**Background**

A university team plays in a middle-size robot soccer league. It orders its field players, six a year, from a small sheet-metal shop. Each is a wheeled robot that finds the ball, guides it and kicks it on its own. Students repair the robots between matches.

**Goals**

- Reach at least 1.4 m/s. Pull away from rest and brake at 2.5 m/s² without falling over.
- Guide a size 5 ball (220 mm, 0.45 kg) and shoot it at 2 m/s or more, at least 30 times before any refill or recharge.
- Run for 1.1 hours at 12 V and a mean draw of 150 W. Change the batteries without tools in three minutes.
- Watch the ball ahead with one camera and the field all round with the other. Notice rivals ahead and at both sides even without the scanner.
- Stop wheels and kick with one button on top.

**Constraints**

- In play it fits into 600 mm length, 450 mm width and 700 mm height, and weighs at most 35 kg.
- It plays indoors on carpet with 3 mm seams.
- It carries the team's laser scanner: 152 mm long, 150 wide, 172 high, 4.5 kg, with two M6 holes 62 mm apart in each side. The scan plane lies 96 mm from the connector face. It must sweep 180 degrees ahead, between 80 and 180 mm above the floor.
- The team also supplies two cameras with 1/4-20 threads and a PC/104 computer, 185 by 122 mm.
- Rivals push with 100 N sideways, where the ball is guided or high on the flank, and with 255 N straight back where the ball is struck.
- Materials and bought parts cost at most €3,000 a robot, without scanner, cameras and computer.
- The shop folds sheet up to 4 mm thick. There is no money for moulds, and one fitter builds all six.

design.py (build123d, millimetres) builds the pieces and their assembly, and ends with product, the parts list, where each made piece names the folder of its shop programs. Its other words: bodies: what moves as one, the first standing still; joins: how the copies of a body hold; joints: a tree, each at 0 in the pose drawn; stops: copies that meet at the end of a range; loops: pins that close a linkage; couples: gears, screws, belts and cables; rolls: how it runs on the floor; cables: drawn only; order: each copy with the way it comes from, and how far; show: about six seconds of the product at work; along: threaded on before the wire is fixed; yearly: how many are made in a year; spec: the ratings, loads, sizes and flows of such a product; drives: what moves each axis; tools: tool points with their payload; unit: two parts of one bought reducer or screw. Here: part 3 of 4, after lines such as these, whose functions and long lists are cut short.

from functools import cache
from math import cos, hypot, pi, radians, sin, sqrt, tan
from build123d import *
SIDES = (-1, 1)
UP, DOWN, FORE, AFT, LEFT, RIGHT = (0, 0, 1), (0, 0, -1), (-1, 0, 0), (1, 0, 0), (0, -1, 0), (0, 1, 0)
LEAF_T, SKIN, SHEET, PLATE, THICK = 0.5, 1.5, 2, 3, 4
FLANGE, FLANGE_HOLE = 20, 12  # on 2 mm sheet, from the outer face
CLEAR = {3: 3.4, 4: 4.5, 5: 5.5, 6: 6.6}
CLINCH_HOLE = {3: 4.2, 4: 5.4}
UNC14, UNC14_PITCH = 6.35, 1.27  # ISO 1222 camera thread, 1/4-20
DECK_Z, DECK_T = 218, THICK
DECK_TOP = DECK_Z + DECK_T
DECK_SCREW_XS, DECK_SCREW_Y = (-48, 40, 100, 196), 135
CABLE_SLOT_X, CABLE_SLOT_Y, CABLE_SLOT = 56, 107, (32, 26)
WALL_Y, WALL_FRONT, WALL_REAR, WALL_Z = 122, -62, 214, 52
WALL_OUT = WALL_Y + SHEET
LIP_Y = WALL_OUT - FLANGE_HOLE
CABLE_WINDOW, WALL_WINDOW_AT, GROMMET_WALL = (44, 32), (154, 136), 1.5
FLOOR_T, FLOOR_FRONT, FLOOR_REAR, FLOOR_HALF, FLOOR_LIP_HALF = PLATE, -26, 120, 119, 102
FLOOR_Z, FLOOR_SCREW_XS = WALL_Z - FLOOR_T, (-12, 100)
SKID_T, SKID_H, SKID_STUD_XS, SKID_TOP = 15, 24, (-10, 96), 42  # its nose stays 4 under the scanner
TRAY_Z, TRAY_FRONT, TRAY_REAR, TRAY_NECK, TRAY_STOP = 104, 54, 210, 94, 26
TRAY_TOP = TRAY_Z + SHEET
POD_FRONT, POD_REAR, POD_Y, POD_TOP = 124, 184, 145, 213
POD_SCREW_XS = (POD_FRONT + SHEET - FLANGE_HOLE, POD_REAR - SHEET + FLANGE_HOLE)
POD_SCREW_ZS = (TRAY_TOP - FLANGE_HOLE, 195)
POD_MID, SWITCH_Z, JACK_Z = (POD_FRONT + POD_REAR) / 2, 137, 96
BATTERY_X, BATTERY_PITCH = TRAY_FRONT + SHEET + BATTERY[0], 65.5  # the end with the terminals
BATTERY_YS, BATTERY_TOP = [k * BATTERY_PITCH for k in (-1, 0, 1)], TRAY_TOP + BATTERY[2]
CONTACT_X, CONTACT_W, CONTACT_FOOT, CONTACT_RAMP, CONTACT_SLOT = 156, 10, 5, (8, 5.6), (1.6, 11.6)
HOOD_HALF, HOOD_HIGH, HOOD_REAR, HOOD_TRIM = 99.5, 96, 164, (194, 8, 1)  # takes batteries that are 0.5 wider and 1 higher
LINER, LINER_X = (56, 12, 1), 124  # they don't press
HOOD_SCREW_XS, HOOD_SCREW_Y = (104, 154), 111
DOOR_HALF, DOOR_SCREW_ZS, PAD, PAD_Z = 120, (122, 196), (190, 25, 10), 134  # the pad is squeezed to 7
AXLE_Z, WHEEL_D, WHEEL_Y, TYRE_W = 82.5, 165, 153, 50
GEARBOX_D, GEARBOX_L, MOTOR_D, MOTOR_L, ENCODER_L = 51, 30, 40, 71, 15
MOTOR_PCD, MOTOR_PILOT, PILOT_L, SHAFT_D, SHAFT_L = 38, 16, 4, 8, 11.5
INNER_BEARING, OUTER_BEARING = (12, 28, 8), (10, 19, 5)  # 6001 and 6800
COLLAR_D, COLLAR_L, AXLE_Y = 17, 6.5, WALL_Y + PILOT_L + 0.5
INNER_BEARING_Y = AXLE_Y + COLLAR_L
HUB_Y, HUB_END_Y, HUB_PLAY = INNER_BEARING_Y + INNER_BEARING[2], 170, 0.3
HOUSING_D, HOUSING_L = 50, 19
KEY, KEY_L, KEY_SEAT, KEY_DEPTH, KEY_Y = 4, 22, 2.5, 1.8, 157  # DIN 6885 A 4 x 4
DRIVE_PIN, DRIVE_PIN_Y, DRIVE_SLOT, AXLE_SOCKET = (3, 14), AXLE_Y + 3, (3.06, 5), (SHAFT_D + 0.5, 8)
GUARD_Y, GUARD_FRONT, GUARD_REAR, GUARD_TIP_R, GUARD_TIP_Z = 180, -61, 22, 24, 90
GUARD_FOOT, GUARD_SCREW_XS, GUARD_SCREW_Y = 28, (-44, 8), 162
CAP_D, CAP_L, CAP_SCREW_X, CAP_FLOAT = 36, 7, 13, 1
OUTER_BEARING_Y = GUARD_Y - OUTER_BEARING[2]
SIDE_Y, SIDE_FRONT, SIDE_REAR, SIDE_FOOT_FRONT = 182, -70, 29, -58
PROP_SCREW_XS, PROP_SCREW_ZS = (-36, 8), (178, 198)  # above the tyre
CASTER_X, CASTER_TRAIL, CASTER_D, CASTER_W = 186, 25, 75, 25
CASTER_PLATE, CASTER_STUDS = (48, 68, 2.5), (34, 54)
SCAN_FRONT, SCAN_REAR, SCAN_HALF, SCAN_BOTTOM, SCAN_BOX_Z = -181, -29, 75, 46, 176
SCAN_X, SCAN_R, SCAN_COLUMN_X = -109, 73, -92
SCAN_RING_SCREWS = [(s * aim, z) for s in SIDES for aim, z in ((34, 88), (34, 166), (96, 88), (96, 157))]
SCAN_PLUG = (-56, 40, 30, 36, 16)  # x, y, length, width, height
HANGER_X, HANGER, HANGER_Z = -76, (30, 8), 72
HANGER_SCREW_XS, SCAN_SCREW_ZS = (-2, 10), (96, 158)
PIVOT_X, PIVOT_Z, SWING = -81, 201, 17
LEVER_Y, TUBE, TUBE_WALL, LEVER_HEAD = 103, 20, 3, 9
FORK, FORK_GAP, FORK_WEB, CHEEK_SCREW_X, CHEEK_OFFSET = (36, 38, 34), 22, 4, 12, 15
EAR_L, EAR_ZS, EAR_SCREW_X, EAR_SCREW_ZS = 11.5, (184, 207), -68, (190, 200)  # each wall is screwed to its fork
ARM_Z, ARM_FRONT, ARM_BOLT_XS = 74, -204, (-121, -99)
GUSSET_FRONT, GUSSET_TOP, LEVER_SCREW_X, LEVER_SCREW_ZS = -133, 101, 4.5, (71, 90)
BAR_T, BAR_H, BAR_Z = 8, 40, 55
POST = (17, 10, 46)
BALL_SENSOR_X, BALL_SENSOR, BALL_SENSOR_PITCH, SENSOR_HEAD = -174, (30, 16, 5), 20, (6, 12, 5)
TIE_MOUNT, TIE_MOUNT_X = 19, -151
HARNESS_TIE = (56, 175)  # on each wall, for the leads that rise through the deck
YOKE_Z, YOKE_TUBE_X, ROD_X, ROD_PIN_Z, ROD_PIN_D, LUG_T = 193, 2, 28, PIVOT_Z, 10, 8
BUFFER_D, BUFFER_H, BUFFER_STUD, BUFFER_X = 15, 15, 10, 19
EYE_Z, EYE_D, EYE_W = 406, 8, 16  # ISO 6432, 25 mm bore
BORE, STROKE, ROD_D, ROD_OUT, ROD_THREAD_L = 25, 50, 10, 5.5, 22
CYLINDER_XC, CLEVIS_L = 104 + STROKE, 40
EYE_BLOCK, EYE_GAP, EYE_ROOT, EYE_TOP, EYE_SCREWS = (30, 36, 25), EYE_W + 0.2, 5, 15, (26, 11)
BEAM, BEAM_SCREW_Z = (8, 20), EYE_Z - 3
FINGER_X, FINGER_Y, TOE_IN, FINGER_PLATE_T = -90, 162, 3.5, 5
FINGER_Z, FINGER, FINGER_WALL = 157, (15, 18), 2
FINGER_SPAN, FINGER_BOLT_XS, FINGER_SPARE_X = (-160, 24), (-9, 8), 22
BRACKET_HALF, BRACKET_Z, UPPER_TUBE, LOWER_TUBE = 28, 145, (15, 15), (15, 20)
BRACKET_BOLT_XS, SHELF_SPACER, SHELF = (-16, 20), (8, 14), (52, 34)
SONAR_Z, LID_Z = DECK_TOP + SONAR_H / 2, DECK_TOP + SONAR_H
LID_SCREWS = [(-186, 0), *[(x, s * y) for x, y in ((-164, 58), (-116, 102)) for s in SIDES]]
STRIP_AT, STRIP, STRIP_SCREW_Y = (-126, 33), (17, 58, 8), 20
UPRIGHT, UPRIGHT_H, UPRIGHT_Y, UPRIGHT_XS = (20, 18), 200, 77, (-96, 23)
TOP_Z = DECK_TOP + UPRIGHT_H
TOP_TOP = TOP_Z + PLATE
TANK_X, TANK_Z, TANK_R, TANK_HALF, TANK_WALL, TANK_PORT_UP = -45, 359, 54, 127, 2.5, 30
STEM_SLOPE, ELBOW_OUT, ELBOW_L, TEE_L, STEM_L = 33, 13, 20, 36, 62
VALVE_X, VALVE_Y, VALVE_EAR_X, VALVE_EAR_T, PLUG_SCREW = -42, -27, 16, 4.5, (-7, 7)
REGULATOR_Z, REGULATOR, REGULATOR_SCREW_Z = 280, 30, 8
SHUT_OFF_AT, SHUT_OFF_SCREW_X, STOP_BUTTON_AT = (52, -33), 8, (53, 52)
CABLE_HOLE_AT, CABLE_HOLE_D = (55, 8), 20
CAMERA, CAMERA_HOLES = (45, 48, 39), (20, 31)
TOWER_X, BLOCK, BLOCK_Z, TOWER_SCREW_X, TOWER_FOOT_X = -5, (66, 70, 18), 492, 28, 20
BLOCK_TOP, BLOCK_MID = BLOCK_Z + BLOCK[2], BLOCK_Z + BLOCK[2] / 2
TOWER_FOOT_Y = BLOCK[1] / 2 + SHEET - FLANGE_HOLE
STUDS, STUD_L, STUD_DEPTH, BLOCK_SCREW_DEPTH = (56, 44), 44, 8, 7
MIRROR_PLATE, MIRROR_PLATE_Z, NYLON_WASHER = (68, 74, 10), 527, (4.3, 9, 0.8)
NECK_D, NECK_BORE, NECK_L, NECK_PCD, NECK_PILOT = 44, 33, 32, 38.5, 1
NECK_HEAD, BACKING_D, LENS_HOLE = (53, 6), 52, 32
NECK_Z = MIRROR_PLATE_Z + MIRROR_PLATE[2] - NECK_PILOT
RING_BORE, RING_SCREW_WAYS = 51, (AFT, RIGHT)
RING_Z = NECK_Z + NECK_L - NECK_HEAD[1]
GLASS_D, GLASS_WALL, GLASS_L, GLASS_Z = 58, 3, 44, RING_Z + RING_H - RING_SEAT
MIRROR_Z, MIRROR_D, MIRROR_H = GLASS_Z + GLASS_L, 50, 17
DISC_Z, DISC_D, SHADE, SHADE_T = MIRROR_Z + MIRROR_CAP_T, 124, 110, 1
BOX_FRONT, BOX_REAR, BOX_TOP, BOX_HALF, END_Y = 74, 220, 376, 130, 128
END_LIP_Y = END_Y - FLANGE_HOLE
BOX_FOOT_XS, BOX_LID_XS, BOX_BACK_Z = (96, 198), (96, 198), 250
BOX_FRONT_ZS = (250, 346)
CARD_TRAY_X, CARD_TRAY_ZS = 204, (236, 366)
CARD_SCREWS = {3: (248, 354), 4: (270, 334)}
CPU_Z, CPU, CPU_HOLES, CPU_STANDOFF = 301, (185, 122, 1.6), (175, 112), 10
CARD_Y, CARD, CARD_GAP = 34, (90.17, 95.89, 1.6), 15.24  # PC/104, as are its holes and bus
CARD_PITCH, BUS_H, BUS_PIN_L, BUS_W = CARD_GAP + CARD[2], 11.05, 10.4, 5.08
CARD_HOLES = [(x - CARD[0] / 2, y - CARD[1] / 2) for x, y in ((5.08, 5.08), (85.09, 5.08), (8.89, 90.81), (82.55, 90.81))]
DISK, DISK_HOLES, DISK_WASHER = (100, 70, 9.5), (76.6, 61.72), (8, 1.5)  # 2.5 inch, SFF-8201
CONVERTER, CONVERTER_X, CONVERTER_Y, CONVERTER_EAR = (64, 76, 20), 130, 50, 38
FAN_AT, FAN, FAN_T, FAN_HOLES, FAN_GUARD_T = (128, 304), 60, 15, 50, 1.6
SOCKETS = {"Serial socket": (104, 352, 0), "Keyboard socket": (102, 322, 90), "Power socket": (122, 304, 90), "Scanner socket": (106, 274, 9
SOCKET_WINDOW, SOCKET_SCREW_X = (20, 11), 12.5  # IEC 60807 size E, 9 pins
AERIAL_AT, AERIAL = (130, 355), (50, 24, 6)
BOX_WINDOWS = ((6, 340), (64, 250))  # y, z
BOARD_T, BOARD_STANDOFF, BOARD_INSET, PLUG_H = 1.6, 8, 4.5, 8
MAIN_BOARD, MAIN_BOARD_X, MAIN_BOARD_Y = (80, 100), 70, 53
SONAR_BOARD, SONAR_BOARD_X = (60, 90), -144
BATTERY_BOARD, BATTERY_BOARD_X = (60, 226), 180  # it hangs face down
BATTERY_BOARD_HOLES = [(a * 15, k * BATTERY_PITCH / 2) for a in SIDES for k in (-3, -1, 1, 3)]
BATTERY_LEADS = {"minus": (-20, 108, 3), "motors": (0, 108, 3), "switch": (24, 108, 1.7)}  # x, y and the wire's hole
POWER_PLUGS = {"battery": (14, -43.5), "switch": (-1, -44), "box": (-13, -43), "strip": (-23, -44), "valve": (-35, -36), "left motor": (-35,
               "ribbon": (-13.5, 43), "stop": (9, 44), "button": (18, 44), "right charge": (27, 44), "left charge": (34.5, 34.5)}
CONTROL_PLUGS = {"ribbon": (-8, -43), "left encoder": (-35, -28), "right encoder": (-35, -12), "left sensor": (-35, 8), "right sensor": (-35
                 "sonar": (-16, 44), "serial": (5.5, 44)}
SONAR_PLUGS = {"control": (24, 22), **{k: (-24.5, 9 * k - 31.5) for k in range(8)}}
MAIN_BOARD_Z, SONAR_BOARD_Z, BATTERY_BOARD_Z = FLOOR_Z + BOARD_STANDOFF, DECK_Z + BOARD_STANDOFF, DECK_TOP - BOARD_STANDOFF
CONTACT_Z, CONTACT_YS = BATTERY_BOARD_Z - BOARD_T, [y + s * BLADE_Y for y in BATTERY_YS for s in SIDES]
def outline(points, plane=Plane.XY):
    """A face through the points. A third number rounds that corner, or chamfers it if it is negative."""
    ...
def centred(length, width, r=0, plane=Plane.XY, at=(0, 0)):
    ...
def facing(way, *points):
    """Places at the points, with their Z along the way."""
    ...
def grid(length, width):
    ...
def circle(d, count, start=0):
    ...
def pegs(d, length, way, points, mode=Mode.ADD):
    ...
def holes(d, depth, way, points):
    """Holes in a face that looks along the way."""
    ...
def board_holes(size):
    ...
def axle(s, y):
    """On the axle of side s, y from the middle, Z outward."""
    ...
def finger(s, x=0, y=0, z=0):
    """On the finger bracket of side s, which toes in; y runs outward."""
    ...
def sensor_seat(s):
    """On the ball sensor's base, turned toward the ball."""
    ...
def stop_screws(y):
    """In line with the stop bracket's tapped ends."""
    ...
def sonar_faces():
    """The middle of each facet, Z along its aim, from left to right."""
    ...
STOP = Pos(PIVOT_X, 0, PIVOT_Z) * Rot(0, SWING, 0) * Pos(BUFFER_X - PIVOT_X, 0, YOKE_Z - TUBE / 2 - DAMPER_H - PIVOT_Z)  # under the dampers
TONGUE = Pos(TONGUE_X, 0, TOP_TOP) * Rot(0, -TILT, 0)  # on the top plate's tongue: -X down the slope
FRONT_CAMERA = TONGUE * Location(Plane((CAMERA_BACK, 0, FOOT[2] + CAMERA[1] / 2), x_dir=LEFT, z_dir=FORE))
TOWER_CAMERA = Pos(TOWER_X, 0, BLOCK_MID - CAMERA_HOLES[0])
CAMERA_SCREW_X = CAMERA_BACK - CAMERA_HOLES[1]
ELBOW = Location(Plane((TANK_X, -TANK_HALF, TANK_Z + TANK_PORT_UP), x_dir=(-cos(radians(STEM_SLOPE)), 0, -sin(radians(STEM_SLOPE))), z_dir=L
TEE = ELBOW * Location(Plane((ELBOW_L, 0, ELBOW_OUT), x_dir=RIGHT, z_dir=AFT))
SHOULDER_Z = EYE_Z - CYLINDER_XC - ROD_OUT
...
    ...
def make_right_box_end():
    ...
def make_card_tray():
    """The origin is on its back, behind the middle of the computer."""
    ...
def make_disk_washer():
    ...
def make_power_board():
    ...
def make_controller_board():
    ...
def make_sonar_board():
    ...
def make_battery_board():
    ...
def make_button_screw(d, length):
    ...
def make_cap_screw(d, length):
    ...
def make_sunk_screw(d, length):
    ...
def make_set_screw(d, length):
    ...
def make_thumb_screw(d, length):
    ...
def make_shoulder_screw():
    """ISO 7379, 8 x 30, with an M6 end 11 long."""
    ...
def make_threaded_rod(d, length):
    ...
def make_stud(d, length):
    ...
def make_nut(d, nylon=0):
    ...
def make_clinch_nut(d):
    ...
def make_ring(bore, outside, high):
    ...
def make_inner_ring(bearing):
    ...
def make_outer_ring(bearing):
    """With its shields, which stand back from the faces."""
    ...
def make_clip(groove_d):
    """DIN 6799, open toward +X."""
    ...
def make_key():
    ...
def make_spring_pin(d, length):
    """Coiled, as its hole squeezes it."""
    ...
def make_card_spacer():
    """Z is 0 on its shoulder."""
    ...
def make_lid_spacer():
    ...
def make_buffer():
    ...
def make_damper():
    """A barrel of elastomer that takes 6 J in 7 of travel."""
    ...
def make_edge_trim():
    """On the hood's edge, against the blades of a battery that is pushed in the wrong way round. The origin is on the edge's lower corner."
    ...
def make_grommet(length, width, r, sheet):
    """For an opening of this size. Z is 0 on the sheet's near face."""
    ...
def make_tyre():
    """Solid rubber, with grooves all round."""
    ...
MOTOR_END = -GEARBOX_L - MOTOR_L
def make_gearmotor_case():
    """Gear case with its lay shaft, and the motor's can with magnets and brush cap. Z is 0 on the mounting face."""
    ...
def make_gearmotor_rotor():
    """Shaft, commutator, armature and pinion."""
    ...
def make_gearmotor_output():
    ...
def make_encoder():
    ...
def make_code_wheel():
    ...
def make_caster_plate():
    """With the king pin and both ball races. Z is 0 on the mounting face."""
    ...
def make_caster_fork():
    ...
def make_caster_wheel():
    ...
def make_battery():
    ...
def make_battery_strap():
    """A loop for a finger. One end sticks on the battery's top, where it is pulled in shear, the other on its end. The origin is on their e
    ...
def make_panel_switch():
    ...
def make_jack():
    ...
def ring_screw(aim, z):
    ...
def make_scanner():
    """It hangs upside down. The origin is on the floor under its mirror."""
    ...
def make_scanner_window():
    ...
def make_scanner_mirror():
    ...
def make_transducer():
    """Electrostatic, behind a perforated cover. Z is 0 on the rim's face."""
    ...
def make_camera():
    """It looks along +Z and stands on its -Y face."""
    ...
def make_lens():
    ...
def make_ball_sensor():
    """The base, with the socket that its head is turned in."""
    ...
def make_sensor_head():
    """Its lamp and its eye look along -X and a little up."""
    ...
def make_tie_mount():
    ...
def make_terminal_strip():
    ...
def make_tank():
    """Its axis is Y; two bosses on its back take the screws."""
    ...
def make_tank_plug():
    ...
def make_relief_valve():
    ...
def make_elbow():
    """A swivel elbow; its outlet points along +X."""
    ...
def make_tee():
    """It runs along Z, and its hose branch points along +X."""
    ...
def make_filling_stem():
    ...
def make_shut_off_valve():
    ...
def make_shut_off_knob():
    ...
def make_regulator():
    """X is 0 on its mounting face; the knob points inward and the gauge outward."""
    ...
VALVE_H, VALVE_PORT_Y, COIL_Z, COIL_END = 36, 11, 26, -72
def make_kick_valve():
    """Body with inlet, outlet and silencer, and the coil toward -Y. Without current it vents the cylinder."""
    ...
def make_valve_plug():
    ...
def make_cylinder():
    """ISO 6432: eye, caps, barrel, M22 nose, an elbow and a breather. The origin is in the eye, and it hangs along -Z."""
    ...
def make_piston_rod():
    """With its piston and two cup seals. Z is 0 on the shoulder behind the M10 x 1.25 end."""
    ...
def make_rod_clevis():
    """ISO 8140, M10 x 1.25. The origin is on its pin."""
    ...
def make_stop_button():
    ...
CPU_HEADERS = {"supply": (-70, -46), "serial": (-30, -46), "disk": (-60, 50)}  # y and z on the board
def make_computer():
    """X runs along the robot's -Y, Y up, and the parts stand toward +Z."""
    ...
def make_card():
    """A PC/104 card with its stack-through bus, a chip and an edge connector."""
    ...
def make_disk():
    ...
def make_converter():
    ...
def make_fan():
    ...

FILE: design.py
@cache
def make_fan_guard():
    with BuildPart() as guard:
        for d in range(12, FAN, 11):
            add(make_ring(d, d + 2 * FAN_GUARD_T, FAN_GUARD_T))
        with PolarLocations(FAN / 3, 4, 45):
            Box(FAN / 2 - 3, FAN_GUARD_T, FAN_GUARD_T, align=(Align.CENTER, Align.CENTER, Align.MIN))
        pegs(8, FAN_GUARD_T, UP, grid(FAN_HOLES, FAN_HOLES))
        holes(CLEAR[4], FAN_GUARD_T, DOWN, grid(FAN_HOLES, FAN_HOLES))
    return guard.part


@cache
def make_aerial():
    with BuildPart() as aerial:
        extrude(centred(*AERIAL[:2], 4), AERIAL[2], dir=UP)
        chamfer(aerial.faces().sort_by(Axis.Z)[-1].edges(), 1.5)
        pegs(6, 5, DOWN, [(0, 0)])
    return aerial.part


@cache
def make_socket(plug_l, plug_w=17, key=2):
    """A flanged panel socket with the plug that sits in it; two of the plug's corners are its key."""
    with BuildPart() as socket:
        extrude(centred(2 * SOCKET_SCREW_X + 7, 12.5, 2), 2, dir=UP)
        extrude(centred(SOCKET_WINDOW[0] - 0.6, SOCKET_WINDOW[1] - 0.6, 1), 8, dir=DOWN)
        extrude(outline([(-plug_w / 2, -5, 2), (plug_w / 2, -5, 2), (plug_w / 2, 5, key), (-plug_w / 2, 5, key)]), plug_l, dir=UP)
        holes(3.2, 2, DOWN, [(a * SOCKET_SCREW_X, 0) for a in SIDES])
    return socket.part


# ---------------------------------------------------------------- fasteners: name, standard, shape and places

def button(d, length, places):
    return f"ISO7380 M{d}x{length}", lambda: make_button_screw(d, length), places


def cap(d, length, places):
    return f"ISO4762 M{d}x{length}", lambda: make_cap_screw(d, length), places


def sunk(d, length, places):
    return f"ISO10642 M{d}x{length}", lambda: make_sunk_screw(d, length), places


def clinch(d, places):
    return f"CLINCH M{d}", lambda: make_clinch_nut(d), places


def lock_nut(d, places):
    return f"ISO10511 M{d}", lambda: make_nut(d, {3: 1.6, 4: 1.8, 5: 1.5}[d]), places


def standoff(length, places):
    return f"STANDOFF M3x{length}", lambda: make_ring(3, CLINCH_HOLE[3], length), places


def both(way, points):
    """Places on the left side and then on the right; the way and the points are those of the right."""
    return [place for s in SIDES for place in facing((way[0], s * way[1], way[2]), *[(x, s * y, z) for x, y, z in points])]


def behind(places, depth):
    """The places of nuts that lie so deep behind these screws' heads."""
    return [place * Pos(0, 0, -depth) * Rot(180, 0, 0) for place in places]


deck_screws = both(UP, [(x, DECK_SCREW_Y, DECK_TOP) for x in DECK_SCREW_XS])
floor_screws = both(DOWN, [(x, LIP_Y, FLOOR_Z) for x in FLOOR_SCREW_XS])
tray_screws, pod_screws = (both(RIGHT, [(x, WALL_OUT + SHEET, z) for x in POD_SCREW_XS]) for z in POD_SCREW_ZS)
hood_screws = both(UP, [(x, HOOD_SCREW_Y, TRAY_TOP + SHEET) for x in HOOD_SCREW_XS])
liners = facing(DOWN, *[(LINER_X, y, TRAY_TOP + HOOD_HIGH) for y in BATTERY_YS]) + both(LEFT, [(LINER_X, HOOD_HALF, TRAY_TOP + HOOD_HIGH / 2)])
skid_studs = facing(DOWN, *[(x, 0, WALL_Z) for x in SKID_STUD_XS])
door_screws = both(AFT, [(WALL_REAR + PLATE, LIP_Y, z) for z in DOOR_SCREW_ZS])
guard_screws = both(UP, [(x, GUARD_SCREW_Y, DECK_TOP + THICK) for x in GUARD_SCREW_XS])
side_skid_screws = both(RIGHT, [(x, GUARD_Y + PLATE + THICK, z) for x in PROP_SCREW_XS for z in PROP_SCREW_ZS])
caster_studs = facing(DOWN, *[(CASTER_X + x, y, TRAY_TOP) for x, y in grid(*CASTER_STUDS)])
main_posts = facing(UP, *[(MAIN_BOARD_X + x, s * MAIN_BOARD_Y + y, FLOOR_Z) for s in SIDES for x, y in board_holes(MAIN_BOARD)])
sonar_posts = facing(UP, *[(SONAR_BOARD_X + x, y, DECK_Z) for x, y in board_holes(SONAR_BOARD)])
battery_posts = facing(DOWN, *[(BATTERY_BOARD_X + x, y, DECK_TOP) for x, y in BATTERY_BOARD_HOLES])
stop_bolts = [place for s in SIDES for place in facing((0, s, 0), *stop_screws(s * WALL_OUT))]
end_buffers, rest_buffers = [STOP * Pos(0, s * LEVER_Y, 0) for s in SIDES], both(DOWN, [(BUFFER_X, LEVER_Y, DECK_Z)])
arm_bolts = both(RIGHT, [(x, LEVER_Y + TUBE / 2 + PLATE, ARM_Z) for x in ARM_BOLT_XS])
finger_bolts = [finger(s, x, 0, FINGER_Z) * Rot(-90 * s, 0, 0) for s in SIDES for x in FINGER_BOLT_XS]
strip_screws = facing(UP, *[(STRIP_AT[0], STRIP_AT[1] + a * STRIP_SCREW_Y, LID_Z + SKIN + 3) for a in SIDES])
tower_feet = both(UP, [(TOWER_X + a * TOWER_FOOT_X, TOWER_FOOT_Y, TOP_TOP + SHEET) for a in SIDES])
mirror_studs = facing(UP, *[(TOWER_X + x, y, MIRROR_PLATE_Z) for x, y in grid(*STUDS)])
box_feet = both(DOWN, [(x, END_LIP_Y, DECK_Z) for x in BOX_FOOT_XS])
lid_screws = both(UP, [(x, END_LIP_Y, BOX_TOP) for x in BOX_LID_XS])
back_screws = both(AFT, [(BOX_REAR, END_LIP_Y, BOX_BACK_Z)])
front_screws = both(FORE, [(BOX_FRONT, END_LIP_Y, z) for z in BOX_FRONT_ZS])
socket_screws = [socket_place(name) * Pos(a * SOCKET_SCREW_X, 0, 2) for name in SOCKETS for a in SIDES]
small_tray_screws, large_tray_screws = (both(RIGHT, [(CARD_TRAY_X - FLANGE_HOLE, END_Y, z) for z in zs]) for zs in CARD_SCREWS.values())
cpu_posts = facing(FORE, *[(CARD_TRAY_X, y, CPU_Z + z) for y, z in grid(*CPU_HOLES)])
disk_seats = facing(AFT, *[(CARD_TRAY_X, y, CPU_Z + z) for y, z in grid(*DISK_HOLES)])
pod_holes = {z: both(RIGHT, [(POD_MID, POD_Y, z)]) for z in (SWITCH_Z, JACK_Z)}
COMPUTER = Location(Plane((CPU_X, 0, CPU_Z), x_dir=LEFT, z_dir=FORE))
cards = [COMPUTER * Pos(-CARD_Y, 0, CPU[2] + CARD_GAP + k * CARD_PITCH) for k in range(4)]
card_seats = [card * Pos(x, y, CARD[2]) for card in cards for x, y in CARD_HOLES]
FAN_PLACE = facing(LEFT, (FAN_AT[0], END_Y - SHEET, FAN_AT[1]))[0]
windows = [place * Rot(0, 0, 90) for place in both(LEFT, [(WALL_WINDOW_AT[0], WALL_Y, WALL_WINDOW_AT[1])])] + facing(FORE, *[(BOX_FRONT, y, z) for y, z in BOX_WINDOWS])
KNOB = facing(LEFT, (SHUT_OFF_AT[0], SHUT_OFF_AT[1] - 11, TOP_Z - 12))[0]
PLUG = facing(LEFT, (VALVE_X, VALVE_Y + COIL_END, DECK_TOP + COIL_Z))[0]

# On the drive, the kicker and the camera tower, a thread that has no lock nut is set with thread locker; none is used at the acrylic, which it would craze.
FASTENERS = {
    "Deck screw": button(4, 10, deck_screws),
    "Deck nut": clinch(4, behind(deck_screws, DECK_T + SHEET)),
    "Floor screw": button(4, 8, floor_screws),
    "Floor nut": clinch(4, behind(floor_screws, FLOOR_T + SHEET)),
    "Skid stud": ("STUD M5x35", lambda: make_stud(5, 35), skid_studs),
    "Skid washer": ("ISO7089 M5", lambda: make_ring(5.3, 10, 1), [p * Pos(0, 0, FLOOR_T + SKID_H) for p in skid_studs]),
    "Skid nut": lock_nut(5, [p * Pos(0, 0, FLOOR_T + SKID_H + 1) for p in skid_studs]),
    "Tray screw": button(4, 10, tray_screws),
    "Tray nut": clinch(4, behind(tray_screws, 3 * SHEET)),
    "Pod screw": button(4, 8, pod_screws),
    "Pod nut": clinch(4, behind(pod_screws, 2 * SHEET)),
    "Hood screw": button(4, 8, hood_screws),
    "Hood nut": clinch(4, behind(hood_screws, 2 * SHEET)),
    "Door screw": ("knurled thumb screw DIN 653 M4x8", lambda: make_thumb_screw(4, 8), door_screws),
    "Door nut": clinch(4, behind(door_screws, PLATE + SHEET)),
    "Guard screw": button(4, 14, guard_screws),
    "Guard nut": clinch(4, behind(guard_screws, THICK + DECK_T + PLATE)),
    "Side skid screw": button(4, 10, side_skid_screws),
    "Side skid nut": clinch(4, behind(side_skid_screws, THICK + PLATE)),
    "Caster stud": ("STUD M5x12", lambda: make_stud(5, 12), caster_studs),
    "Caster nut": lock_nut(5, [p * Pos(0, 0, SHEET + CASTER_PLATE[2]) for p in caster_studs]),
    "Board standoff": standoff(BOARD_STANDOFF, main_posts + sonar_posts + battery_posts),
    "Board screw": button(3, 6, [p * Pos(0, 0, BOARD_STANDOFF + BOARD_T) for p in main_posts + sonar_posts + battery_posts]),
    "Switch nut": ("panel nut M12 x 0.75", lambda: make_nut(12), behind(pod_holes[SWITCH_Z], SHEET)),
    "Jack nut": ("ISO4035 M8x1", lambda: make_nut(8), behind(pod_holes[JACK_Z], SHEET)),
    "Motor screw": cap(4, 30, [axle(s, WALL_OUT + HOUSING_L) * Pos(x, y) for s in SIDES for x, y in circle(MOTOR_PCD, 4, 45)]),

    "Drive pin": ("coiled spring pin ISO 8750 3 x 14", lambda: make_spring_pin(*DRIVE_PIN), both(AFT, [(-DRIVE_PIN[1] / 2, DRIVE_PIN_Y, AXLE_Z)])),
    "Hub clip": ("DIN6799 9", lambda: make_clip(9), [axle(s, HUB_END_Y + 0.025) for s in SIDES]),
    "Cap screw": button(3, 12, both(RIGHT, [(a * CAP_SCREW_X, GUARD_Y + PLATE + SHEET, AXLE_Z) for a in SIDES])),
    "Stop screw": button(4, 12, stop_bolts),
    "Rest buffer nut": lock_nut(4, behind(rest_buffers, DECK_T)),
    "Hanger screw": button(4, 12, both(UP, [(HANGER_X + x, HANGER_Y, DECK_TOP) for x in HANGER_SCREW_XS])),
    "Scanner screw": button(6, 16, both(RIGHT, [(HANGER_X, SCAN_HALF + HANGER[1], z) for z in SCAN_SCREW_ZS])),
    "Window screw": button(4, 8, [Pos(SCAN_X, 0, 0) * ring_screw(aim, z) for aim, z in SCAN_RING_SCREWS]),
    "Cheek screw": sunk(4, 12, facing(UP, *[(PIVOT_X + a * CHEEK_SCREW_X, y, DECK_TOP) for y in CHEEK_YS for a in SIDES])),
    "Ear screw": button(4, 8, both(RIGHT, [(EAR_SCREW_X, WALL_OUT, z) for z in EAR_SCREW_ZS])),
    "Pivot screw": ("shoulder screw ISO 7379 8 x 30 M6", make_shoulder_screw, both(RIGHT, [(PIVOT_X, LEVER_Y + FORK[1] / 2, PIVOT_Z)])),
    "Lever screw": button(3, 6, both(RIGHT, [(PIVOT_X + a * LEVER_SCREW_X, LEVER_Y + TUBE / 2 + PLATE, z) for a in SIDES for z in LEVER_SCREW_ZS])),
    "Arm bolt": button(4, 30, arm_bolts),
    "Arm nut": lock_nut(4, behind(arm_bolts, TUBE + PLATE)),
    "Ball sensor screw": button(3, 8, both(UP, [(BALL_SENSOR_X + a * BALL_SENSOR_PITCH / 2, LEVER_Y, ARM_Z + TUBE / 2 + BALL_SENSOR[2]) for a in SIDES])),
    "Eye screw": cap(4, 16, facing(FORE, *[(BEAM_X - BEAM[0], y, EYE_Z + z) for y, z in grid(*EYE_SCREWS)])),
    "Beam screw": cap(5, 30, both(AFT, [(BEAM_X + UPRIGHT[0], UPRIGHT_Y, BEAM_SCREW_Z)])),
    "Eye clip": ("DIN6799 6", lambda: make_clip(6), [facing(RIGHT, (ROD_X, EYE_BLOCK[1] / 2 + 0.225, EYE_Z))[0] * Rot(0, 0, 180)]),
    "Rod clip": ("DIN6799 8", lambda: make_clip(8), [facing(RIGHT, (ROD_X, ROD_D + 0.225, ROD_PIN_Z))[0] * Rot(0, 0, 90)]),
    "Rod nut": ("ISO4035 M10x1.25", lambda: make_nut(10), [Pos(ROD_X, 0, ROD_PIN_Z + CLEVIS_L)]),
    "Finger bolt": button(5, 16, finger_bolts),
    "Finger nut": lock_nut(5, behind(finger_bolts, FINGER_PLATE_T + FINGER_WALL)),
    "Bracket bolt": cap(4, 45, facing(DOWN, *[(p.X, p.Y, DECK_Z - UPPER_TUBE[1] - LOWER_TUBE[1]) for p in BRACKET_BOLTS])),
    "Bracket nut": lock_nut(4, facing(UP, *[(p.X, p.Y, DECK_TOP) for p in BRACKET_BOLTS[2:]])),
    "Shelf screw": button(4, 8, facing(UP, *[(p.X, p.Y, DECK_TOP + SHELF_SPACER[1] + PLATE) for p in BRACKET_BOLTS[:2]])),
    "Lid spacer": ("hexagon spacer M3 x 50, female at both ends", make_lid_spacer, facing(UP, *[(x, y, DECK_TOP) for x, y in LID_SCREWS])),
    "Spacer screw": sunk(3, 10, facing(DOWN, *[(x, y, DECK_Z) for x, y in LID_SCREWS])),
    "Lid screw": button(3, 6, facing(UP, *[(x, y, LID_Z + SKIN) for x, y in LID_SCREWS])),
    "Strip screw": button(3, 8, strip_screws),
    "Strip nut": clinch(3, behind(strip_screws, 3 + SKIN)),
    "Upright foot screw": sunk(4, 12, [p for x in UPRIGHT_XS for p in both(DOWN, [(x, UPRIGHT_Y, DECK_Z)])]),
    "Upright top screw": button(4, 12, both(UP, [(x, UPRIGHT_Y, TOP_TOP) for x in UPRIGHT_XS])),
    "Tank screw": cap(6, 30, both(AFT, [(UPRIGHT_XS[1] + UPRIGHT[0] / 2, UPRIGHT_Y, TANK_Z)])),
    "Regulator screw": button(4, 25, facing(FORE, *[(UPRIGHT_XS[1] - UPRIGHT[0] / 2, -UPRIGHT_Y, REGULATOR_Z + a * REGULATOR_SCREW_Z) for a in SIDES])),
    "Valve screw": button(3, 8, facing(UP, *[(VALVE_X + a * VALVE_EAR_X, VALVE_Y, DECK_TOP + VALVE_EAR_T) for a in SIDES])),
    "Plug screw": cap(3, 30, [PLUG * Pos(*PLUG_SCREW, 24)]),
    "Shut-off screw": button(3, 8, facing(UP, *[(SHUT_OFF_AT[0] + a * SHUT_OFF_SCREW_X, SHUT_OFF_AT[1], TOP_TOP) for a in SIDES])),
    "Stop button nut": ("panel nut M16 x 1", lambda: make_nut(16), facing(DOWN, (*STOP_BUTTON_AT, TOP_Z))),
    "Front camera screw": ("camera screw 1/4-20 x 1/2", lambda: make_button_screw(UNC14, 12.7), [TONGUE * Pos(CAMERA_SCREW_X, 0, -PLATE) * Rot(180, 0, 0)]),
    "Tower camera screw": ("camera screw 1/4-20 x 3/4", lambda: make_button_screw(UNC14, 19), facing(LEFT, (TOWER_X, -BLOCK[1] / 2 - SHEET, BLOCK_MID))),
    "Tower foot screw": button(4, 8, tower_feet),
    "Tower nut": clinch(4, behind(tower_feet, SHEET + PLATE)),
    "Block screw": button(4, 8, both(RIGHT, [(TOWER_X + a * TOWER_SCREW_X, BLOCK[1] / 2 + SHEET, BLOCK_MID) for a in SIDES])),
    "Mirror stud": (f"ROD M4x{STUD_L}", lambda: make_threaded_rod(4, STUD_L), [p * Pos(0, 0, BLOCK_TOP - STUD_DEPTH + STUD_L - MIRROR_PLATE_Z) for p in mirror_studs]),
    "Levelling nut": ("ISO4032 M4", lambda: make_nut(4), behind(mirror_studs, NYLON_WASHER[2])),
    "Mirror washer": ("NYLON M4", lambda: make_ring(*NYLON_WASHER), [p * Pos(0, 0, z) for z in (-NYLON_WASHER[2], MIRROR_PLATE[2]) for p in mirror_studs]),
    "Mirror nut": lock_nut(4, [p * Pos(0, 0, MIRROR_PLATE[2] + NYLON_WASHER[2]) for p in mirror_studs]),
    "Neck screw": button(3, 20, facing(DOWN, *[(TOWER_X + x, y, MIRROR_PLATE_Z - SHEET) for x, y in circle(NECK_PCD, 3)])),
    "Collar screw": ("ISO4026 M3x5", lambda: make_set_screw(3, 5),
                     [Pos(TOWER_X, 0, RING_Z + NECK_HEAD[1] / 2) * facing(way, Vector(way) * (NECK_HEAD[0] / 2 - 0.03 + 5))[0] for way in RING_SCREW_WAYS]),
    "Shade screw": button(4, 10, facing(UP, (TOWER_X, 0, DISC_Z + SHEET + SHADE_T))),
    "Box foot screw": button(4, 10, box_feet),
    "Box foot nut": clinch(4, behind(box_feet, DECK_T + SHEET)),
    "Cover screw": button(4, 8, lid_screws),
    "Cover nut": clinch(4, behind(lid_screws, 2 * SHEET)),
    "Back screw": button(4, 8, back_screws),
    "Back nut": clinch(4, behind(back_screws, 2 * SHEET)),
    "Front screw": button(4, 8, front_screws),
    "Front nut": clinch(4, behind(front_screws, 2 * SHEET)),
    "Small card tray screw": button(3, 6, small_tray_screws),
    "Small card tray nut": clinch(3, behind(small_tray_screws, 2 * SHEET)),
    "Large card tray screw": button(4, 8, large_tray_screws),
    "Large card tray nut": clinch(4, behind(large_tray_screws, 2 * SHEET)),
    "Computer standoff": standoff(CPU_STANDOFF, cpu_posts),
    "Computer screw": button(3, 6, [p * Pos(0, 0, CPU_STANDOFF + CPU[2]) for p in cpu_posts]),
    "Card spacer": ("PC/104 hexagon spacer M3 x 15.24, male and female", make_card_spacer, card_seats[:-4]),
    "Card screw": button(3, 8, card_seats[-4:]),
    "Disk screw": button(3, 6, behind(disk_seats, SHEET)),
    "Converter screw": button(4, 8, both(UP, [(CONVERTER_X + a * CONVERTER_EAR, CONVERTER_Y, DECK_TOP + 4) for a in SIDES])),
    "Fan screw": button(4, 25, behind([FAN_PLACE * Pos(x, y) for x, y in grid(FAN_HOLES, FAN_HOLES)], SHEET)),
    "Fan nut": lock_nut(4, [FAN_PLACE * Pos(x, y, FAN_T + FAN_GUARD_T) for x, y in grid(FAN_HOLES, FAN_HOLES)]),
    "Socket screw": button(3, 10, socket_screws),
    "Socket nut": lock_nut(3, [p * Rot(0, 0, 90) for p in behind(socket_screws, 2 + SHEET)]),  # a flat stands against the socket's shell, which holds it
}


def fitted(name):
    _, shape, places = FASTENERS[name]
    return [place * shape() for place in places]


if __name__ == "__main__":
    assembly = Compound(children=[
        Pos(0, 0, DECK_Z) * make_deck(),  # Deck-1
        Pos(0, -WALL_Y, 0) * make_left_wall(),  # Left wall-1
        Pos(0, WALL_Y, 0) * make_right_wall(),  # Right wall-1
        Pos(0, 0, FLOOR_Z) * make_floor(),  # Floor-1
        Pos(0, 0, 0) * make_skid(),  # Skid-1
        Pos(0, 0, TRAY_Z) * make_battery_tray(),  # Battery tray-1
        Pos(0, 0, TRAY_TOP) * make_battery_hood(),  # Battery hood-1
        *[place * make_hood_liner() for place in liners],  # Hood liner
        Pos(HOOD_REAR, 0, TRAY_TOP + HOOD_HIGH) * make_edge_trim(),  # Hood trim-1
        facing(AFT, (WALL_REAR, 0, TRAY_Z))[0] * make_battery_door(),  # Battery door-1
        facing(FORE, (WALL_REAR, 0, PAD_Z))[0] * make_door_pad(),  # Door pad-1
        *[Pos(BATTERY_X, y, TRAY_TOP) * Rot(0, 0, 180) * make_battery() for y in BATTERY_YS],  # Battery
        *[Pos(BATTERY_X, y, BATTERY_TOP) * make_battery_strap() for y in BATTERY_YS],  # Battery strap
        Pos(BATTERY_BOARD_X, 0, BATTERY_BOARD_Z) * Rot(180, 0, 0) * make_battery_board(),  # Battery board-1
        *[Pos(CONTACT_X, y, CONTACT_Z) * make_battery_contact() for y in CONTACT_YS],  # Battery contact
        *[Pos(POD_MID, s * WALL_OUT, WALL_Z) * Rot(0, 0, 90 - 90 * s) * make_pod() for s in SIDES],  # Pod
        pod_holes[SWITCH_Z][0] * make_panel_switch(),  # Main switch-1
        pod_holes[SWITCH_Z][1] * make_panel_switch(),  # Motor button-1
        *[place * make_jack() for place in pod_holes[JACK_Z]],  # Charging socket
        Pos(MAIN_BOARD_X, -MAIN_BOARD_Y, MAIN_BOARD_Z) * make_power_board(),  # Power board-1
        Pos(MAIN_BOARD_X, MAIN_BOARD_Y, MAIN_BOARD_Z) * make_controller_board(),  # Controller board-1
        Pos(0, -GUARD_Y, 0) * make_left_wheel_plate(),  # Left wheel plate-1
        Pos(0, GUARD_Y, 0) * make_right_wheel_plate(),  # Right wheel plate-1
        Pos(0, -SIDE_Y, DECK_TOP) * make_left_side_plate(),  # Left side plate-1
        Pos(0, SIDE_Y, DECK_TOP) * make_right_side_plate(),  # Right side plate-1
        Pos(0, -GUARD_Y - PLATE, 0) * make_left_side_skid(),  # Left side skid-1
        Pos(0, GUARD_Y + PLATE, 0) * make_right_side_skid(),  # Right side skid-1
        *[axle(s, WALL_Y) * make_gearmotor_case() for s in SIDES],  # Gearmotor case
        *[axle(s, WALL_Y) * make_gearmotor_rotor() for s in SIDES],  # Gearmotor rotor
        *[axle(s, WALL_Y) * make_gearmotor_output() for s in SIDES],  # Gearmotor output
        *[axle(s, WALL_Y) * Rot(0, 0, -90 * s) * make_encoder() for s in SIDES],  # Encoder
        *[axle(s, WALL_Y) * make_code_wheel() for s in SIDES],  # Code wheel
        *[axle(s, AXLE_Y) * make_axle() for s in SIDES],  # Axle
        *[axle(s, WALL_OUT) * make_bearing_housing() for s in SIDES],  # Bearing housing
        *[axle(s, WALL_OUT) * make_bearing_spacer() for s in SIDES],  # Bearing spacer
        *[axle(s, INNER_BEARING_Y) * make_inner_ring(INNER_BEARING) for s in SIDES],  # Wall bearing inner ring
        *[axle(s, INNER_BEARING_Y) * make_outer_ring(INNER_BEARING) for s in SIDES],  # Wall bearing outer ring
        *[axle(s, KEY_Y) * Pos(INNER_BEARING[0] / 2 - KEY_SEAT, 0, 0) * make_key() for s in SIDES],  # Key
        *[axle(s, WHEEL_Y) * make_hub() for s in SIDES],  # Hub
        *[axle(s, WHEEL_Y) * make_tyre() for s in SIDES],  # Tyre
        *[axle(s, GUARD_Y - CAP_L) * make_bearing_cap() for s in SIDES],  # Bearing cap
        *[axle(s, GUARD_Y + PLATE) * make_cap_flange() for s in SIDES],  # Cap flange
        *[axle(s, OUTER_BEARING_Y) * make_inner_ring(OUTER_BEARING) for s in SIDES],  # Cap bearing inner ring
        *[axle(s, OUTER_BEARING_Y) * make_outer_ring(OUTER_BEARING) for s in SIDES],  # Cap bearing outer ring
        Pos(CASTER_X, 0, TRAY_Z) * make_caster_plate(),  # Caster plate-1
        Pos(CASTER_X, 0, TRAY_Z) * make_caster_fork(),  # Caster fork-1
        facing(RIGHT, (CASTER_X + CASTER_TRAIL, 0, CASTER_D / 2))[0] * make_caster_wheel(),  # Caster wheel-1
        *[Pos(HANGER_X, s * HANGER_Y, DECK_Z) * make_scanner_hanger() for s in SIDES],  # Scanner hanger
        Pos(SCAN_X, 0, 0) * make_scanner(),  # Scanner-1
        Pos(SCAN_X, 0, 0) * make_scanner_window(),  # Scanner window-1
        Pos(SCAN_X, 0, 0) * make_scanner_mirror(),  # Scanner mirror-1
        Pos(PIVOT_X, -LEVER_Y, PIVOT_Z) * make_left_pivot_fork(),  # Left pivot fork-1
        Pos(PIVOT_X, LEVER_Y, PIVOT_Z) * make_pivot_fork(),  # Pivot fork-1
        *[Pos(PIVOT_X, s * LEVER_Y, PIVOT_Z) * Rot(0, 0, 90 - 90 * s) * make_lever() for s in SIDES],  # Lever
        *[facing((0, a, 0), (PIVOT_X, s * LEVER_Y + a * TUBE / 2, PIVOT_Z))[0] * make_bush() for s in SIDES for a in SIDES],  # Bush
        *[Pos(PIVOT_X + TUBE / 2, s * LEVER_Y, YOKE_Z) * make_yoke_arm() for s in SIDES],  # Yoke arm
        Pos(YOKE_TUBE_X, 0, YOKE_Z) * make_yoke_tube(),  # Yoke tube-1
        Pos(ROD_X, 0, ROD_PIN_Z) * make_yoke_lug(),  # Yoke lug-1
        *[Pos(ARM_FRONT, s * LEVER_Y, ARM_Z) * make_kicker_arm() for s in SIDES],  # Kicker arm
        *[place * make_arm_sleeve() for place in both(RIGHT, [(x, LEVER_Y, ARM_Z) for x in ARM_BOLT_XS])],  # Arm sleeve
        Pos(ARM_FRONT, 0, BAR_Z) * make_kicker_bar(),  # Kicker bar-1
        *[Pos(ARM_FRONT, s * (LEVER_Y + (TUBE - POST[1]) / 2), BAR_Z) * make_kicker_post() for s in SIDES],  # Kicker post
        *[Pos(PIVOT_X, s * (LEVER_Y + (TUBE + PLATE) / 2), ARM_Z) * make_gusset() for s in SIDES],  # Gusset
        *[Pos(BALL_SENSOR_X, s * LEVER_Y, ARM_Z + TUBE / 2) * make_ball_sensor() for s in SIDES],  # Ball sensor
        *[sensor_seat(s) * make_sensor_head() for s in SIDES],  # Sensor head
        *[place * make_tie_mount() for place in both(LEFT, [(TIE_MOUNT_X, LEVER_Y - TUBE / 2, ARM_Z)]) + both(LEFT, [(HARNESS_TIE[0], WALL_Y, HARNESS_TIE[1])])],  # Tie mount
        STOP * make_stop_bracket(),  # Stop bracket-1
        *[place * make_damper() for place in end_buffers],  # End buffer
        *[place * make_buffer() for place in rest_buffers],  # Rest buffer
        Pos(ROD_X, 0, EYE_Z) * make_eye_block(),  # Eye block-1
        Pos(BEAM_X, 0, EYE_Z) * make_cross_beam(),  # Cross beam-1
        facing(RIGHT, (ROD_X, -EYE_BLOCK[1] / 2, EYE_Z))[0] * make_eye_pin(),  # Eye pin-1
        Pos(ROD_X, 0, EYE_Z) * make_cylinder(),  # Cylinder-1
        Pos(ROD_X, 0, SHOULDER_Z) * make_piston_rod(),  # Piston rod-1
        Pos(ROD_X, 0, ROD_PIN_Z) * make_rod_clevis(),  # Rod clevis-1
        facing(RIGHT, (ROD_X, -ROD_D, ROD_PIN_Z))[0] * make_rod_pin(),  # Rod pin-1
        *[finger(s, 0, UPPER_TUBE[0] / 2, DECK_Z - UPPER_TUBE[1] / 2) * make_upper_bracket_tube() for s in SIDES],  # Upper bracket tube
        *[finger(s, 0, LOWER_TUBE[0] / 2, DECK_Z - UPPER_TUBE[1] - LOWER_TUBE[1] / 2) * make_lower_bracket_tube() for s in SIDES],  # Lower bracket tube
        *[Pos(p.X, p.Y, DECK_Z - UPPER_TUBE[1] / 2) * make_upper_sleeve() for p in BRACKET_BOLTS],  # Upper sleeve
        *[Pos(p.X, p.Y, DECK_Z - UPPER_TUBE[1] - LOWER_TUBE[1] / 2) * make_lower_sleeve() for p in BRACKET_BOLTS],  # Lower sleeve
        *[finger(s, 0, -FINGER_PLATE_T / 2, BRACKET_Z) * make_finger_plate() for s in SIDES],  # Finger plate
        *[finger(s, 0, -FINGER_PLATE_T, FINGER_Z) * Rot(90 - 90 * s, 0, 0) * make_finger() for s in SIDES],  # Finger
        *[finger(s, FINGER_SPAN[0], -FINGER_PLATE_T - FINGER[0] / 2, FINGER_Z) * make_finger_tip() for s in SIDES],  # Finger tip
        *[finger(s, FINGER_SPAN[0] - 3, -FINGER_PLATE_T - FINGER[0] / 2, FINGER_Z) * Rot(0, -90, 0) * make_tip_sleeve() for s in SIDES],  # Tip sleeve
        *[Pos(p.X, p.Y, DECK_TOP) * make_shelf_spacer() for p in BRACKET_BOLTS[:2]],  # Shelf spacer
        finger(-1, 0, UPPER_TUBE[0] / 2, DECK_TOP + SHELF_SPACER[1]) * make_shelf(),  # Shelf-1
        Pos(SONAR_BOARD_X, 0, SONAR_BOARD_Z) * make_sonar_board(),  # Sonar board-1
        Pos(0, 0, DECK_TOP) * make_sonar_band(),  # Sonar band-1
        Pos(0, 0, LID_Z) * make_sonar_lid(),  # Sonar lid-1
        *[face * Pos(0, 0, -SKIN) * make_transducer() for face in sonar_faces()],  # Transducer
        Pos(*STRIP_AT, LID_Z + SKIN) * make_terminal_strip(),  # Terminal strip-1
        *[Pos(UPRIGHT_XS[0], s * UPRIGHT_Y, DECK_TOP) * make_front_upright() for s in SIDES],  # Front upright
        *[Pos(UPRIGHT_XS[1], s * UPRIGHT_Y, DECK_TOP) * make_rear_upright() for s in SIDES],  # Rear upright
        Pos(0, 0, TOP_Z) * make_top_plate(),  # Top plate-1
        Pos(TANK_X, 0, TANK_Z) * make_tank(),  # Tank-1
        facing(LEFT, (TANK_X, -TANK_HALF, TANK_Z))[0] * make_tank_plug(),  # Tank plug-1
        facing(RIGHT, (TANK_X, TANK_HALF, TANK_Z))[0] * make_relief_valve(),  # Relief valve-1
        ELBOW * make_elbow(),  # Tank elbow-1
        TEE * make_tee(),  # Tee-1
        TEE * Pos(0, 0, TEE_L) * make_filling_stem(),  # Filling stem-1
        Pos(*SHUT_OFF_AT, TOP_Z) * make_shut_off_valve(),  # Shut-off valve-1
        KNOB * make_shut_off_knob(),  # Shut-off knob-1
        Pos(UPRIGHT_XS[1] + UPRIGHT[0] / 2, -UPRIGHT_Y, REGULATOR_Z) * make_regulator(),  # Regulator-1
        Pos(VALVE_X, VALVE_Y, DECK_TOP) * make_kick_valve(),  # Kick valve-1
        PLUG * make_valve_plug(),  # Valve plug-1
        Pos(*STOP_BUTTON_AT, TOP_TOP) * make_stop_button(),  # Stop button-1
        TONGUE * make_camera_foot(),  # Camera foot-1
        *[place * make_camera() for place in (FRONT_CAMERA, TOWER_CAMERA)],  # Camera
        *[place * Pos(0, 0, CAMERA[2]) * make_lens() for place in (FRONT_CAMERA, TOWER_CAMERA)],  # Lens
        *[Pos(TOWER_X, s * (BLOCK[1] / 2 + SHEET), TOP_TOP) * Rot(0, 0, 90 - 90 * s) * make_tower_plate() for s in SIDES],  # Tower plate
        Pos(TOWER_X, 0, BLOCK_Z) * make_camera_block(),  # Camera block-1
        Pos(TOWER_X, 0, MIRROR_PLATE_Z) * make_mirror_plate(),  # Mirror plate-1
        Pos(TOWER_X, 0, MIRROR_PLATE_Z - SHEET) * make_backing_ring(),  # Backing ring-1
        Pos(TOWER_X, 0, NECK_Z) * make_mirror_neck(),  # Mirror neck-1
        Pos(TOWER_X, 0, RING_Z) * make_mirror_collar(),  # Mirror collar-1
        Pos(TOWER_X, 0, GLASS_Z) * make_clear_tube(),  # Clear tube-1
        Pos(TOWER_X, 0, MIRROR_Z) * make_mirror_cap(),  # Mirror cap-1
        Pos(TOWER_X, 0, MIRROR_Z) * make_mirror(),  # Mirror-1
        Pos(TOWER_X, 0, MIRROR_Z - MIRROR_H) * make_needle(),  # Needle-1
        Pos(TOWER_X, 0, DISC_Z) * make_shade_disc(),  # Shade disc-1
        Pos(TOWER_X, 0, DISC_Z + SHEET) * make_shade(),  # Shade-1
        Pos(0, 0, DECK_TOP) * make_box_cover(),  # Box cover-1
        Pos(BOX_FRONT, 0, DECK_TOP) * make_box_front(),  # Box front-1
        Pos(0, -END_Y, DECK_TOP) * make_left_box_end(),  # Left box end-1
        Pos(0, END_Y, DECK_TOP) * make_right_box_end(),  # Right box end-1
        Pos(CARD_TRAY_X, 0, CPU_Z) * make_card_tray(),  # Card tray-1
        COMPUTER * make_computer(),  # Computer-1
        *[place * make_card() for place in cards[:2]],  # Frame grabber
        cards[2] * make_card(),  # Serial card-1
        cards[3] * make_card(),  # Radio card-1
        *[place * make_disk_washer() for place in disk_seats],  # Disk washer

        facing(AFT, (CARD_TRAY_X + DISK_WASHER[1], 0, CPU_Z))[0] * make_disk(),  # Disk-1
        Pos(CONVERTER_X, -CONVERTER_Y, DECK_TOP) * make_converter(),  # Computer converter-1
        Pos(CONVERTER_X, CONVERTER_Y, DECK_TOP) * make_converter(),  # Scanner converter-1
        FAN_PLACE * make_fan(),  # Fan-1
        FAN_PLACE * Pos(0, 0, FAN_T) * make_fan_guard(),  # Fan guard-1
        facing(RIGHT, (AERIAL_AT[0], END_Y, AERIAL_AT[1]))[0] * make_aerial(),  # Aerial-1
        socket_place("Serial socket") * make_socket(6),  # Serial socket-1
        socket_place("Keyboard socket") * make_socket(6),  # Keyboard socket-1
        socket_place("Power socket") * make_socket(14),  # Power socket-1
        socket_place("Scanner socket") * make_socket(14, 14, -3.5),  # Scanner socket-1
        *[place * make_grommet(*CABLE_SLOT, 6, DECK_T) for place in both(UP, [(CABLE_SLOT_X, CABLE_SLOT_Y, DECK_TOP)])],  # Deck grommet
        *[place * make_grommet(*CABLE_WINDOW, 6, SHEET) for place in windows],  # Window grommet
        Pos(*CABLE_HOLE_AT, TOP_TOP) * make_grommet(CABLE_HOLE_D, CABLE_HOLE_D, CABLE_HOLE_D / 2, PLATE),  # Top grommet-1
        *fitted("Deck screw"),  # Deck screw
        *fitted("Deck nut"),  # Deck nut
        *fitted("Floor screw"),  # Floor screw
        *fitted("Floor nut"),  # Floor nut
        *fitted("Skid stud"),  # Skid stud
        *fitted("Skid washer"),  # Skid washer
        *fitted("Skid nut"),  # Skid nut
        *fitted("Tray screw"),  # Tray screw
        *fitted("Tray nut"),  # Tray nut
        *fitted("Pod screw"),  # Pod screw
        *fitted("Pod nut"),  # Pod nut
        *fitted("Hood screw"),  # Hood screw
        *fitted("Hood nut"),  # Hood nut
        *fitted("Door screw"),  # Door screw
        *fitted("Door nut"),  # Door nut
        *fitted("Guard screw"),  # Guard screw
        *fitted("Guard nut"),  # Guard nut
        *fitted("Side skid screw"),  # Side skid screw
        *fitted("Side skid nut"),  # Side skid nut
        *fitted("Caster stud"),  # Caster stud
        *fitted("Caster nut"),  # Caster nut
        *fitted("Board standoff"),  # Board standoff
        *fitted("Board screw"),  # Board screw
        *fitted("Switch nut"),  # Switch nut
        *fitted("Jack nut"),  # Jack nut
        *fitted("Motor screw"),  # Motor screw
        *fitted("Drive pin"),  # Drive pin
        *fitted("Hub clip"),  # Hub clip
        *fitted("Cap screw"),  # Cap screw
        *fitted("Stop screw"),  # Stop screw
        *fitted("Rest buffer nut"),  # Rest buffer nut
        *fitted("Hanger screw"),  # Hanger screw
        *fitted("Scanner screw"),  # Scanner screw
        *fitted("Window screw"),  # Window screw
        *fitted("Cheek screw"),  # Cheek screw
        *fitted("Ear screw"),  # Ear screw
        *fitted("Pivot screw"),  # Pivot screw
        *fitted("Lever screw"),  # Lever screw
        *fitted("Arm bolt"),  # Arm bolt
        *fitted("Arm nut"),  # Arm nut
        *fitted("Ball sensor screw"),  # Ball sensor screw
        *fitted("Eye screw"),  # Eye screw
        *fitted("Beam screw"),  # Beam screw
        *fitted("Eye clip"),  # Eye clip
        *fitted("Rod clip"),  # Rod clip
        *fitted("Rod nut"),  # Rod nut
        *fitted("Finger bolt"),  # Finger bolt
        *fitted("Finger nut"),  # Finger nut
        *fitted("Bracket bolt"),  # Bracket bolt
        *fitted("Bracket nut"),  # Bracket nut
        *fitted("Shelf screw"),  # Shelf screw
        *fitted("Lid spacer"),  # Lid spacer
        *fitted("Spacer screw"),  # Spacer screw
        *fitted("Lid screw"),  # Lid screw
        *fitted("Strip screw"),  # Strip screw
        *fitted("Strip nut"),  # Strip nut
        *fitted("Upright foot screw"),  # Upright foot screw
        *fitted("Upright top screw"),  # Upright top screw
        *fitted("Tank screw"),  # Tank screw
        *fitted("Regulator screw"),  # Regulator screw
        *fitted("Valve screw"),  # Valve screw
        *fitted("Plug screw"),  # Plug screw
        *fitted("Shut-off screw"),  # Shut-off screw
        *fitted("Stop button nut"),  # Stop button nut
        *fitted("Front camera screw"),  # Front camera screw
        *fitted("Tower camera screw"),  # Tower camera screw
        *fitted("Tower foot screw"),  # Tower foot screw
        *fitted("Tower nut"),  # Tower nut
        *fitted("Block screw"),  # Block screw
        *fitted("Mirror stud"),  # Mirror stud
        *fitted("Levelling nut"),  # Levelling nut
        *fitted("Mirror washer"),  # Mirror washer
        *fitted("Mirror nut"),  # Mirror nut
        *fitted("Neck screw"),  # Neck screw
        *fitted("Collar screw"),  # Collar screw
        *fitted("Shade screw"),  # Shade screw
        *fitted("Box foot screw"),  # Box foot screw
        *fitted("Box foot nut"),  # Box foot nut
        *fitted("Cover screw"),  # Cover screw
        *fitted("Cover nut"),  # Cover nut
        *fitted("Back screw"),  # Back screw
        *fitted("Back nut"),  # Back nut
        *fitted("Front screw"),  # Front screw
        *fitted("Front nut"),  # Front nut
        *fitted("Small card tray screw"),  # Small card tray screw
        *fitted("Small card tray nut"),  # Small card tray nut
        *fitted("Large card tray screw"),  # Large card tray screw
        *fitted("Large card tray nut"),  # Large card tray nut
        *fitted("Computer standoff"),  # Computer standoff
        *fitted("Computer screw"),  # Computer screw
        *fitted("Card spacer"),  # Card spacer
        *fitted("Card screw"),  # Card screw
        *fitted("Disk screw"),  # Disk screw
        *fitted("Converter screw"),  # Converter screw
        *fitted("Fan screw"),  # Fan screw
        *fitted("Fan nut"),  # Fan nut
        *fitted("Socket screw"),  # Socket screw
        *fitted("Socket nut"),  # Socket nut
    ])


# ---------------------------------------------------------------- cables and hoses

def lead(d, colour, *corners, on_kicker=0):
    """A cable along straight runs with round bends. Its first corners may ride on the kicker."""
    points = [Vector(*corner) for corner in corners]
    ways = [(b - a).normalized() for a, b in zip(points, points[1:])]
    runs = [(b - a).length for a, b in zip(points, points[1:])]
    slopes = [0, *(tan(radians(a.get_angle(b)) / 2) for a, b in zip(ways, ways[1:])), 0]
    through = [(0, points[0], ways[0])]
    for k, (a, b) in enumerate(zip(ways, ways[1:]), 1):
        radius = min(6 * d, *(0.97 * runs[j] / (slopes[j] + slopes[j + 1]) for j in (k - 1, k)))
        crown = points[k] + (b - a).normalized() * radius * (hypot(1, slopes[k]) - 1)
        through += [(k, points[k] - a * radius * slopes[k], a), (k, crown, (a + b).normalized()), (k, points[k] + b * radius * slopes[k], b)]
    through.append((len(ways), points[-1], ways[-1]))
    return {"d": d, "finish": f"{colour} plastic",
            "through": [["kicker" if k < on_kicker else "frame", [round(v, 1) for v in at], [round(v, 2) for v in way]] for k, at, way in through]}


def pair(d, apart, *corners):
    """A red and a black wire side by side."""
    return [lead(d, colour, *[Vector(*corner) + Vector(*apart) * (s / 2) for corner in corners]) for s, colour in zip(SIDES, ("black", "red"))]


def riser(x, y, z, top):
    return [(x, y, z), (x, y, top)]


def power_plug(name, top, pin=0):
    x, y = POWER_PLUGS[name]
    return riser(MAIN_BOARD_X + x + pin, y - MAIN_BOARD_Y, MAIN_BOARD_Z + PLUG_H, top)


def control_plug(name, top):
    x, y = CONTROL_PLUGS[name]
    return riser(MAIN_BOARD_X + x, y + MAIN_BOARD_Y, MAIN_BOARD_Z + PLUG_H, top)


def sonar_plug(name, top, pin=0):
    x, y = SONAR_PLUGS[name]
    return riser(SONAR_BOARD_X + x + pin, y, SONAR_BOARD_Z + PLUG_H, top)


def battery_lead(name, low):
    """Down from its hole in the battery board."""
    x, y, _ = BATTERY_LEADS[name]
    return riser(BATTERY_BOARD_X + x, -y, CONTACT_Z, low)


def motor_lead(s):
    """It leaves the brush cap aft and up, and passes under the stop bracket."""
    return [(r * sqrt(0.5), s * MOTOR_CAP_Y, AXLE_Z + r * sqrt(0.5)) for r in (MOTOR_D / 2, MOTOR_D / 2 + 20)]


def way_in(name, out, run):
    """From a socket of the box: its plug outside, or its pins inside."""
    x, z, _ = SOCKETS[name]
    y = -END_Y - 14 if out else 8 - END_Y
    return [(x, y, z), (x, y + (-run if out else run), z)]


def card_plug(k, top):
    return riser(CPU_X - CPU[2] - (k + 1) * CARD_PITCH - 4, CARD_Y, CPU_Z + CARD[1] / 2, top)


def header(name, run):
    y, z = CPU_HEADERS[name]
    return [(CPU_X - CPU[2] - 9 - u, y, CPU_Z + z) for u in (0, run)]


def converter(y, run):
    return [(CONVERTER_X - 10 - u, y, DECK_TOP + CONVERTER[2] + 4) for u in (0, run)]


def strip_way(k, run):
    return [(STRIP_AT[0] + STRIP[0] / 2 + u, STRIP_AT[1] - 25 + 10 * k, LID_Z + SKIN + STRIP[2] / 2) for u in (0, run)]


def camera_plug(place, run, x=0, y=0):
    return [(place * Pos(x, 8 + y, -8 - u)).position for u in (0, run)]


def back(points):
    return points[::-1]


POD_IN = POD_Y - 19.5  # the tips of the switches' blades
MOTOR_CAP_Y, ENCODER_Y = WALL_Y + MOTOR_END + 9, WALL_Y + MOTOR_END - ENCODER_L / 2
SCAN_PLUG_BACK, SCAN_PLUG_Z = SCAN_PLUG[0] + SCAN_PLUG[2] / 2, DECK_Z + 11
CORES = (-122, 31, 313)  # where the white cable's sheath ends

# Rails
#   12 V, 27.5 A peak   three batteries in parallel: each slides under two leaves of the battery board, and has its own 15 A fuse there
#   12 V, 22.3 A peak   motor rail: 25 A fuse, 4 mm2 to the power board's J1, relay K1; the two bridges and the valve
#   12 V, 5.2 A         7.5 A fuse, main switch, 1.5 mm2 to J11; the logic, and behind Q2 the computer box (1.5 mm2) and the cameras' terminal strip
#   5 V, 1 A            converter on the power board: controller, encoders, ball sensors, sonar board; 3.3 V is made on the controller
#   5 V, 10 A           computer converter: computer, disk, fan, and by the bus the cards
#   24 V, 2 A           scanner converter: scanner; its socket is keyed apart from the 12 V one
#   A diode behind the 7.5 A fuse blows it if a battery goes in the wrong way round.
#   All five blade fuses lie behind the battery door; those on the power board reset themselves.
# Loads and inputs
#   wheel motors, 11 A each         bridges on the power board, J2 and J3, twin 1.5 mm2; the controller's comparators end each pulse at 11 A, which is 4 N m; no holding brakes
#   kick valve, 0.25 A              Q1 with its flyback diode, J4
#   stop button                     J5; it drops K1 and K2: the motors brake into R3, the valve vents the cylinder, and a spring of 22 N returns the kicker
#   motor button                    J12; only it pulls K1 and K2 in again, and K2 holds them; while ARMED is low the controller keeps all outputs off
#   charging sockets, 2 A           J9 and J10, through a fuse and a diode; they charge with the main switch on or off
#   battery voltage                 BATTERY; the controller sounds its buzzer at 11.5 V, and at 11 V halts the computer and opens Q2
#   encoders                        controller J2 and J3; ball sensors J4 and J5
#   transducers                     sonar board J2 to J9, their foils and covers on ground; the controller works the board through J8
#   controller                      RS-232 from J7 to the computer, which also loads its firmware; scanner by RS-422 to the serial card; cameras by coax to the frame grabbers
# The leads to the two boards on the floor are 80 longer than drawn, so that it can be lowered to unplug them
CABLES = [
    # Battery board, main switch, charging sockets and motor button
    lead(4, "red", *battery_lead("motors", 166), (88, -108, 160), (88, -106, 100), *back(power_plug("battery", 80, 3.6))),
    lead(4, "black", *battery_lead("minus", 180), (80, -108, 174), (80, -110, 100), *back(power_plug("battery", 80, -3.6))),
    lead(3, "red", *battery_lead("switch", SWITCH_Z + 3), (POD_MID + 3, -108, SWITCH_Z + 3), (POD_MID + 3, -POD_IN, SWITCH_Z + 3)),
    lead(3, "red", (POD_MID, -POD_IN, SWITCH_Z - 3), (POD_MID, -112, SWITCH_Z - 3), (72, -115, SWITCH_Z - 3), (71, -104, 100), *back(power_plug("switch", 80))),
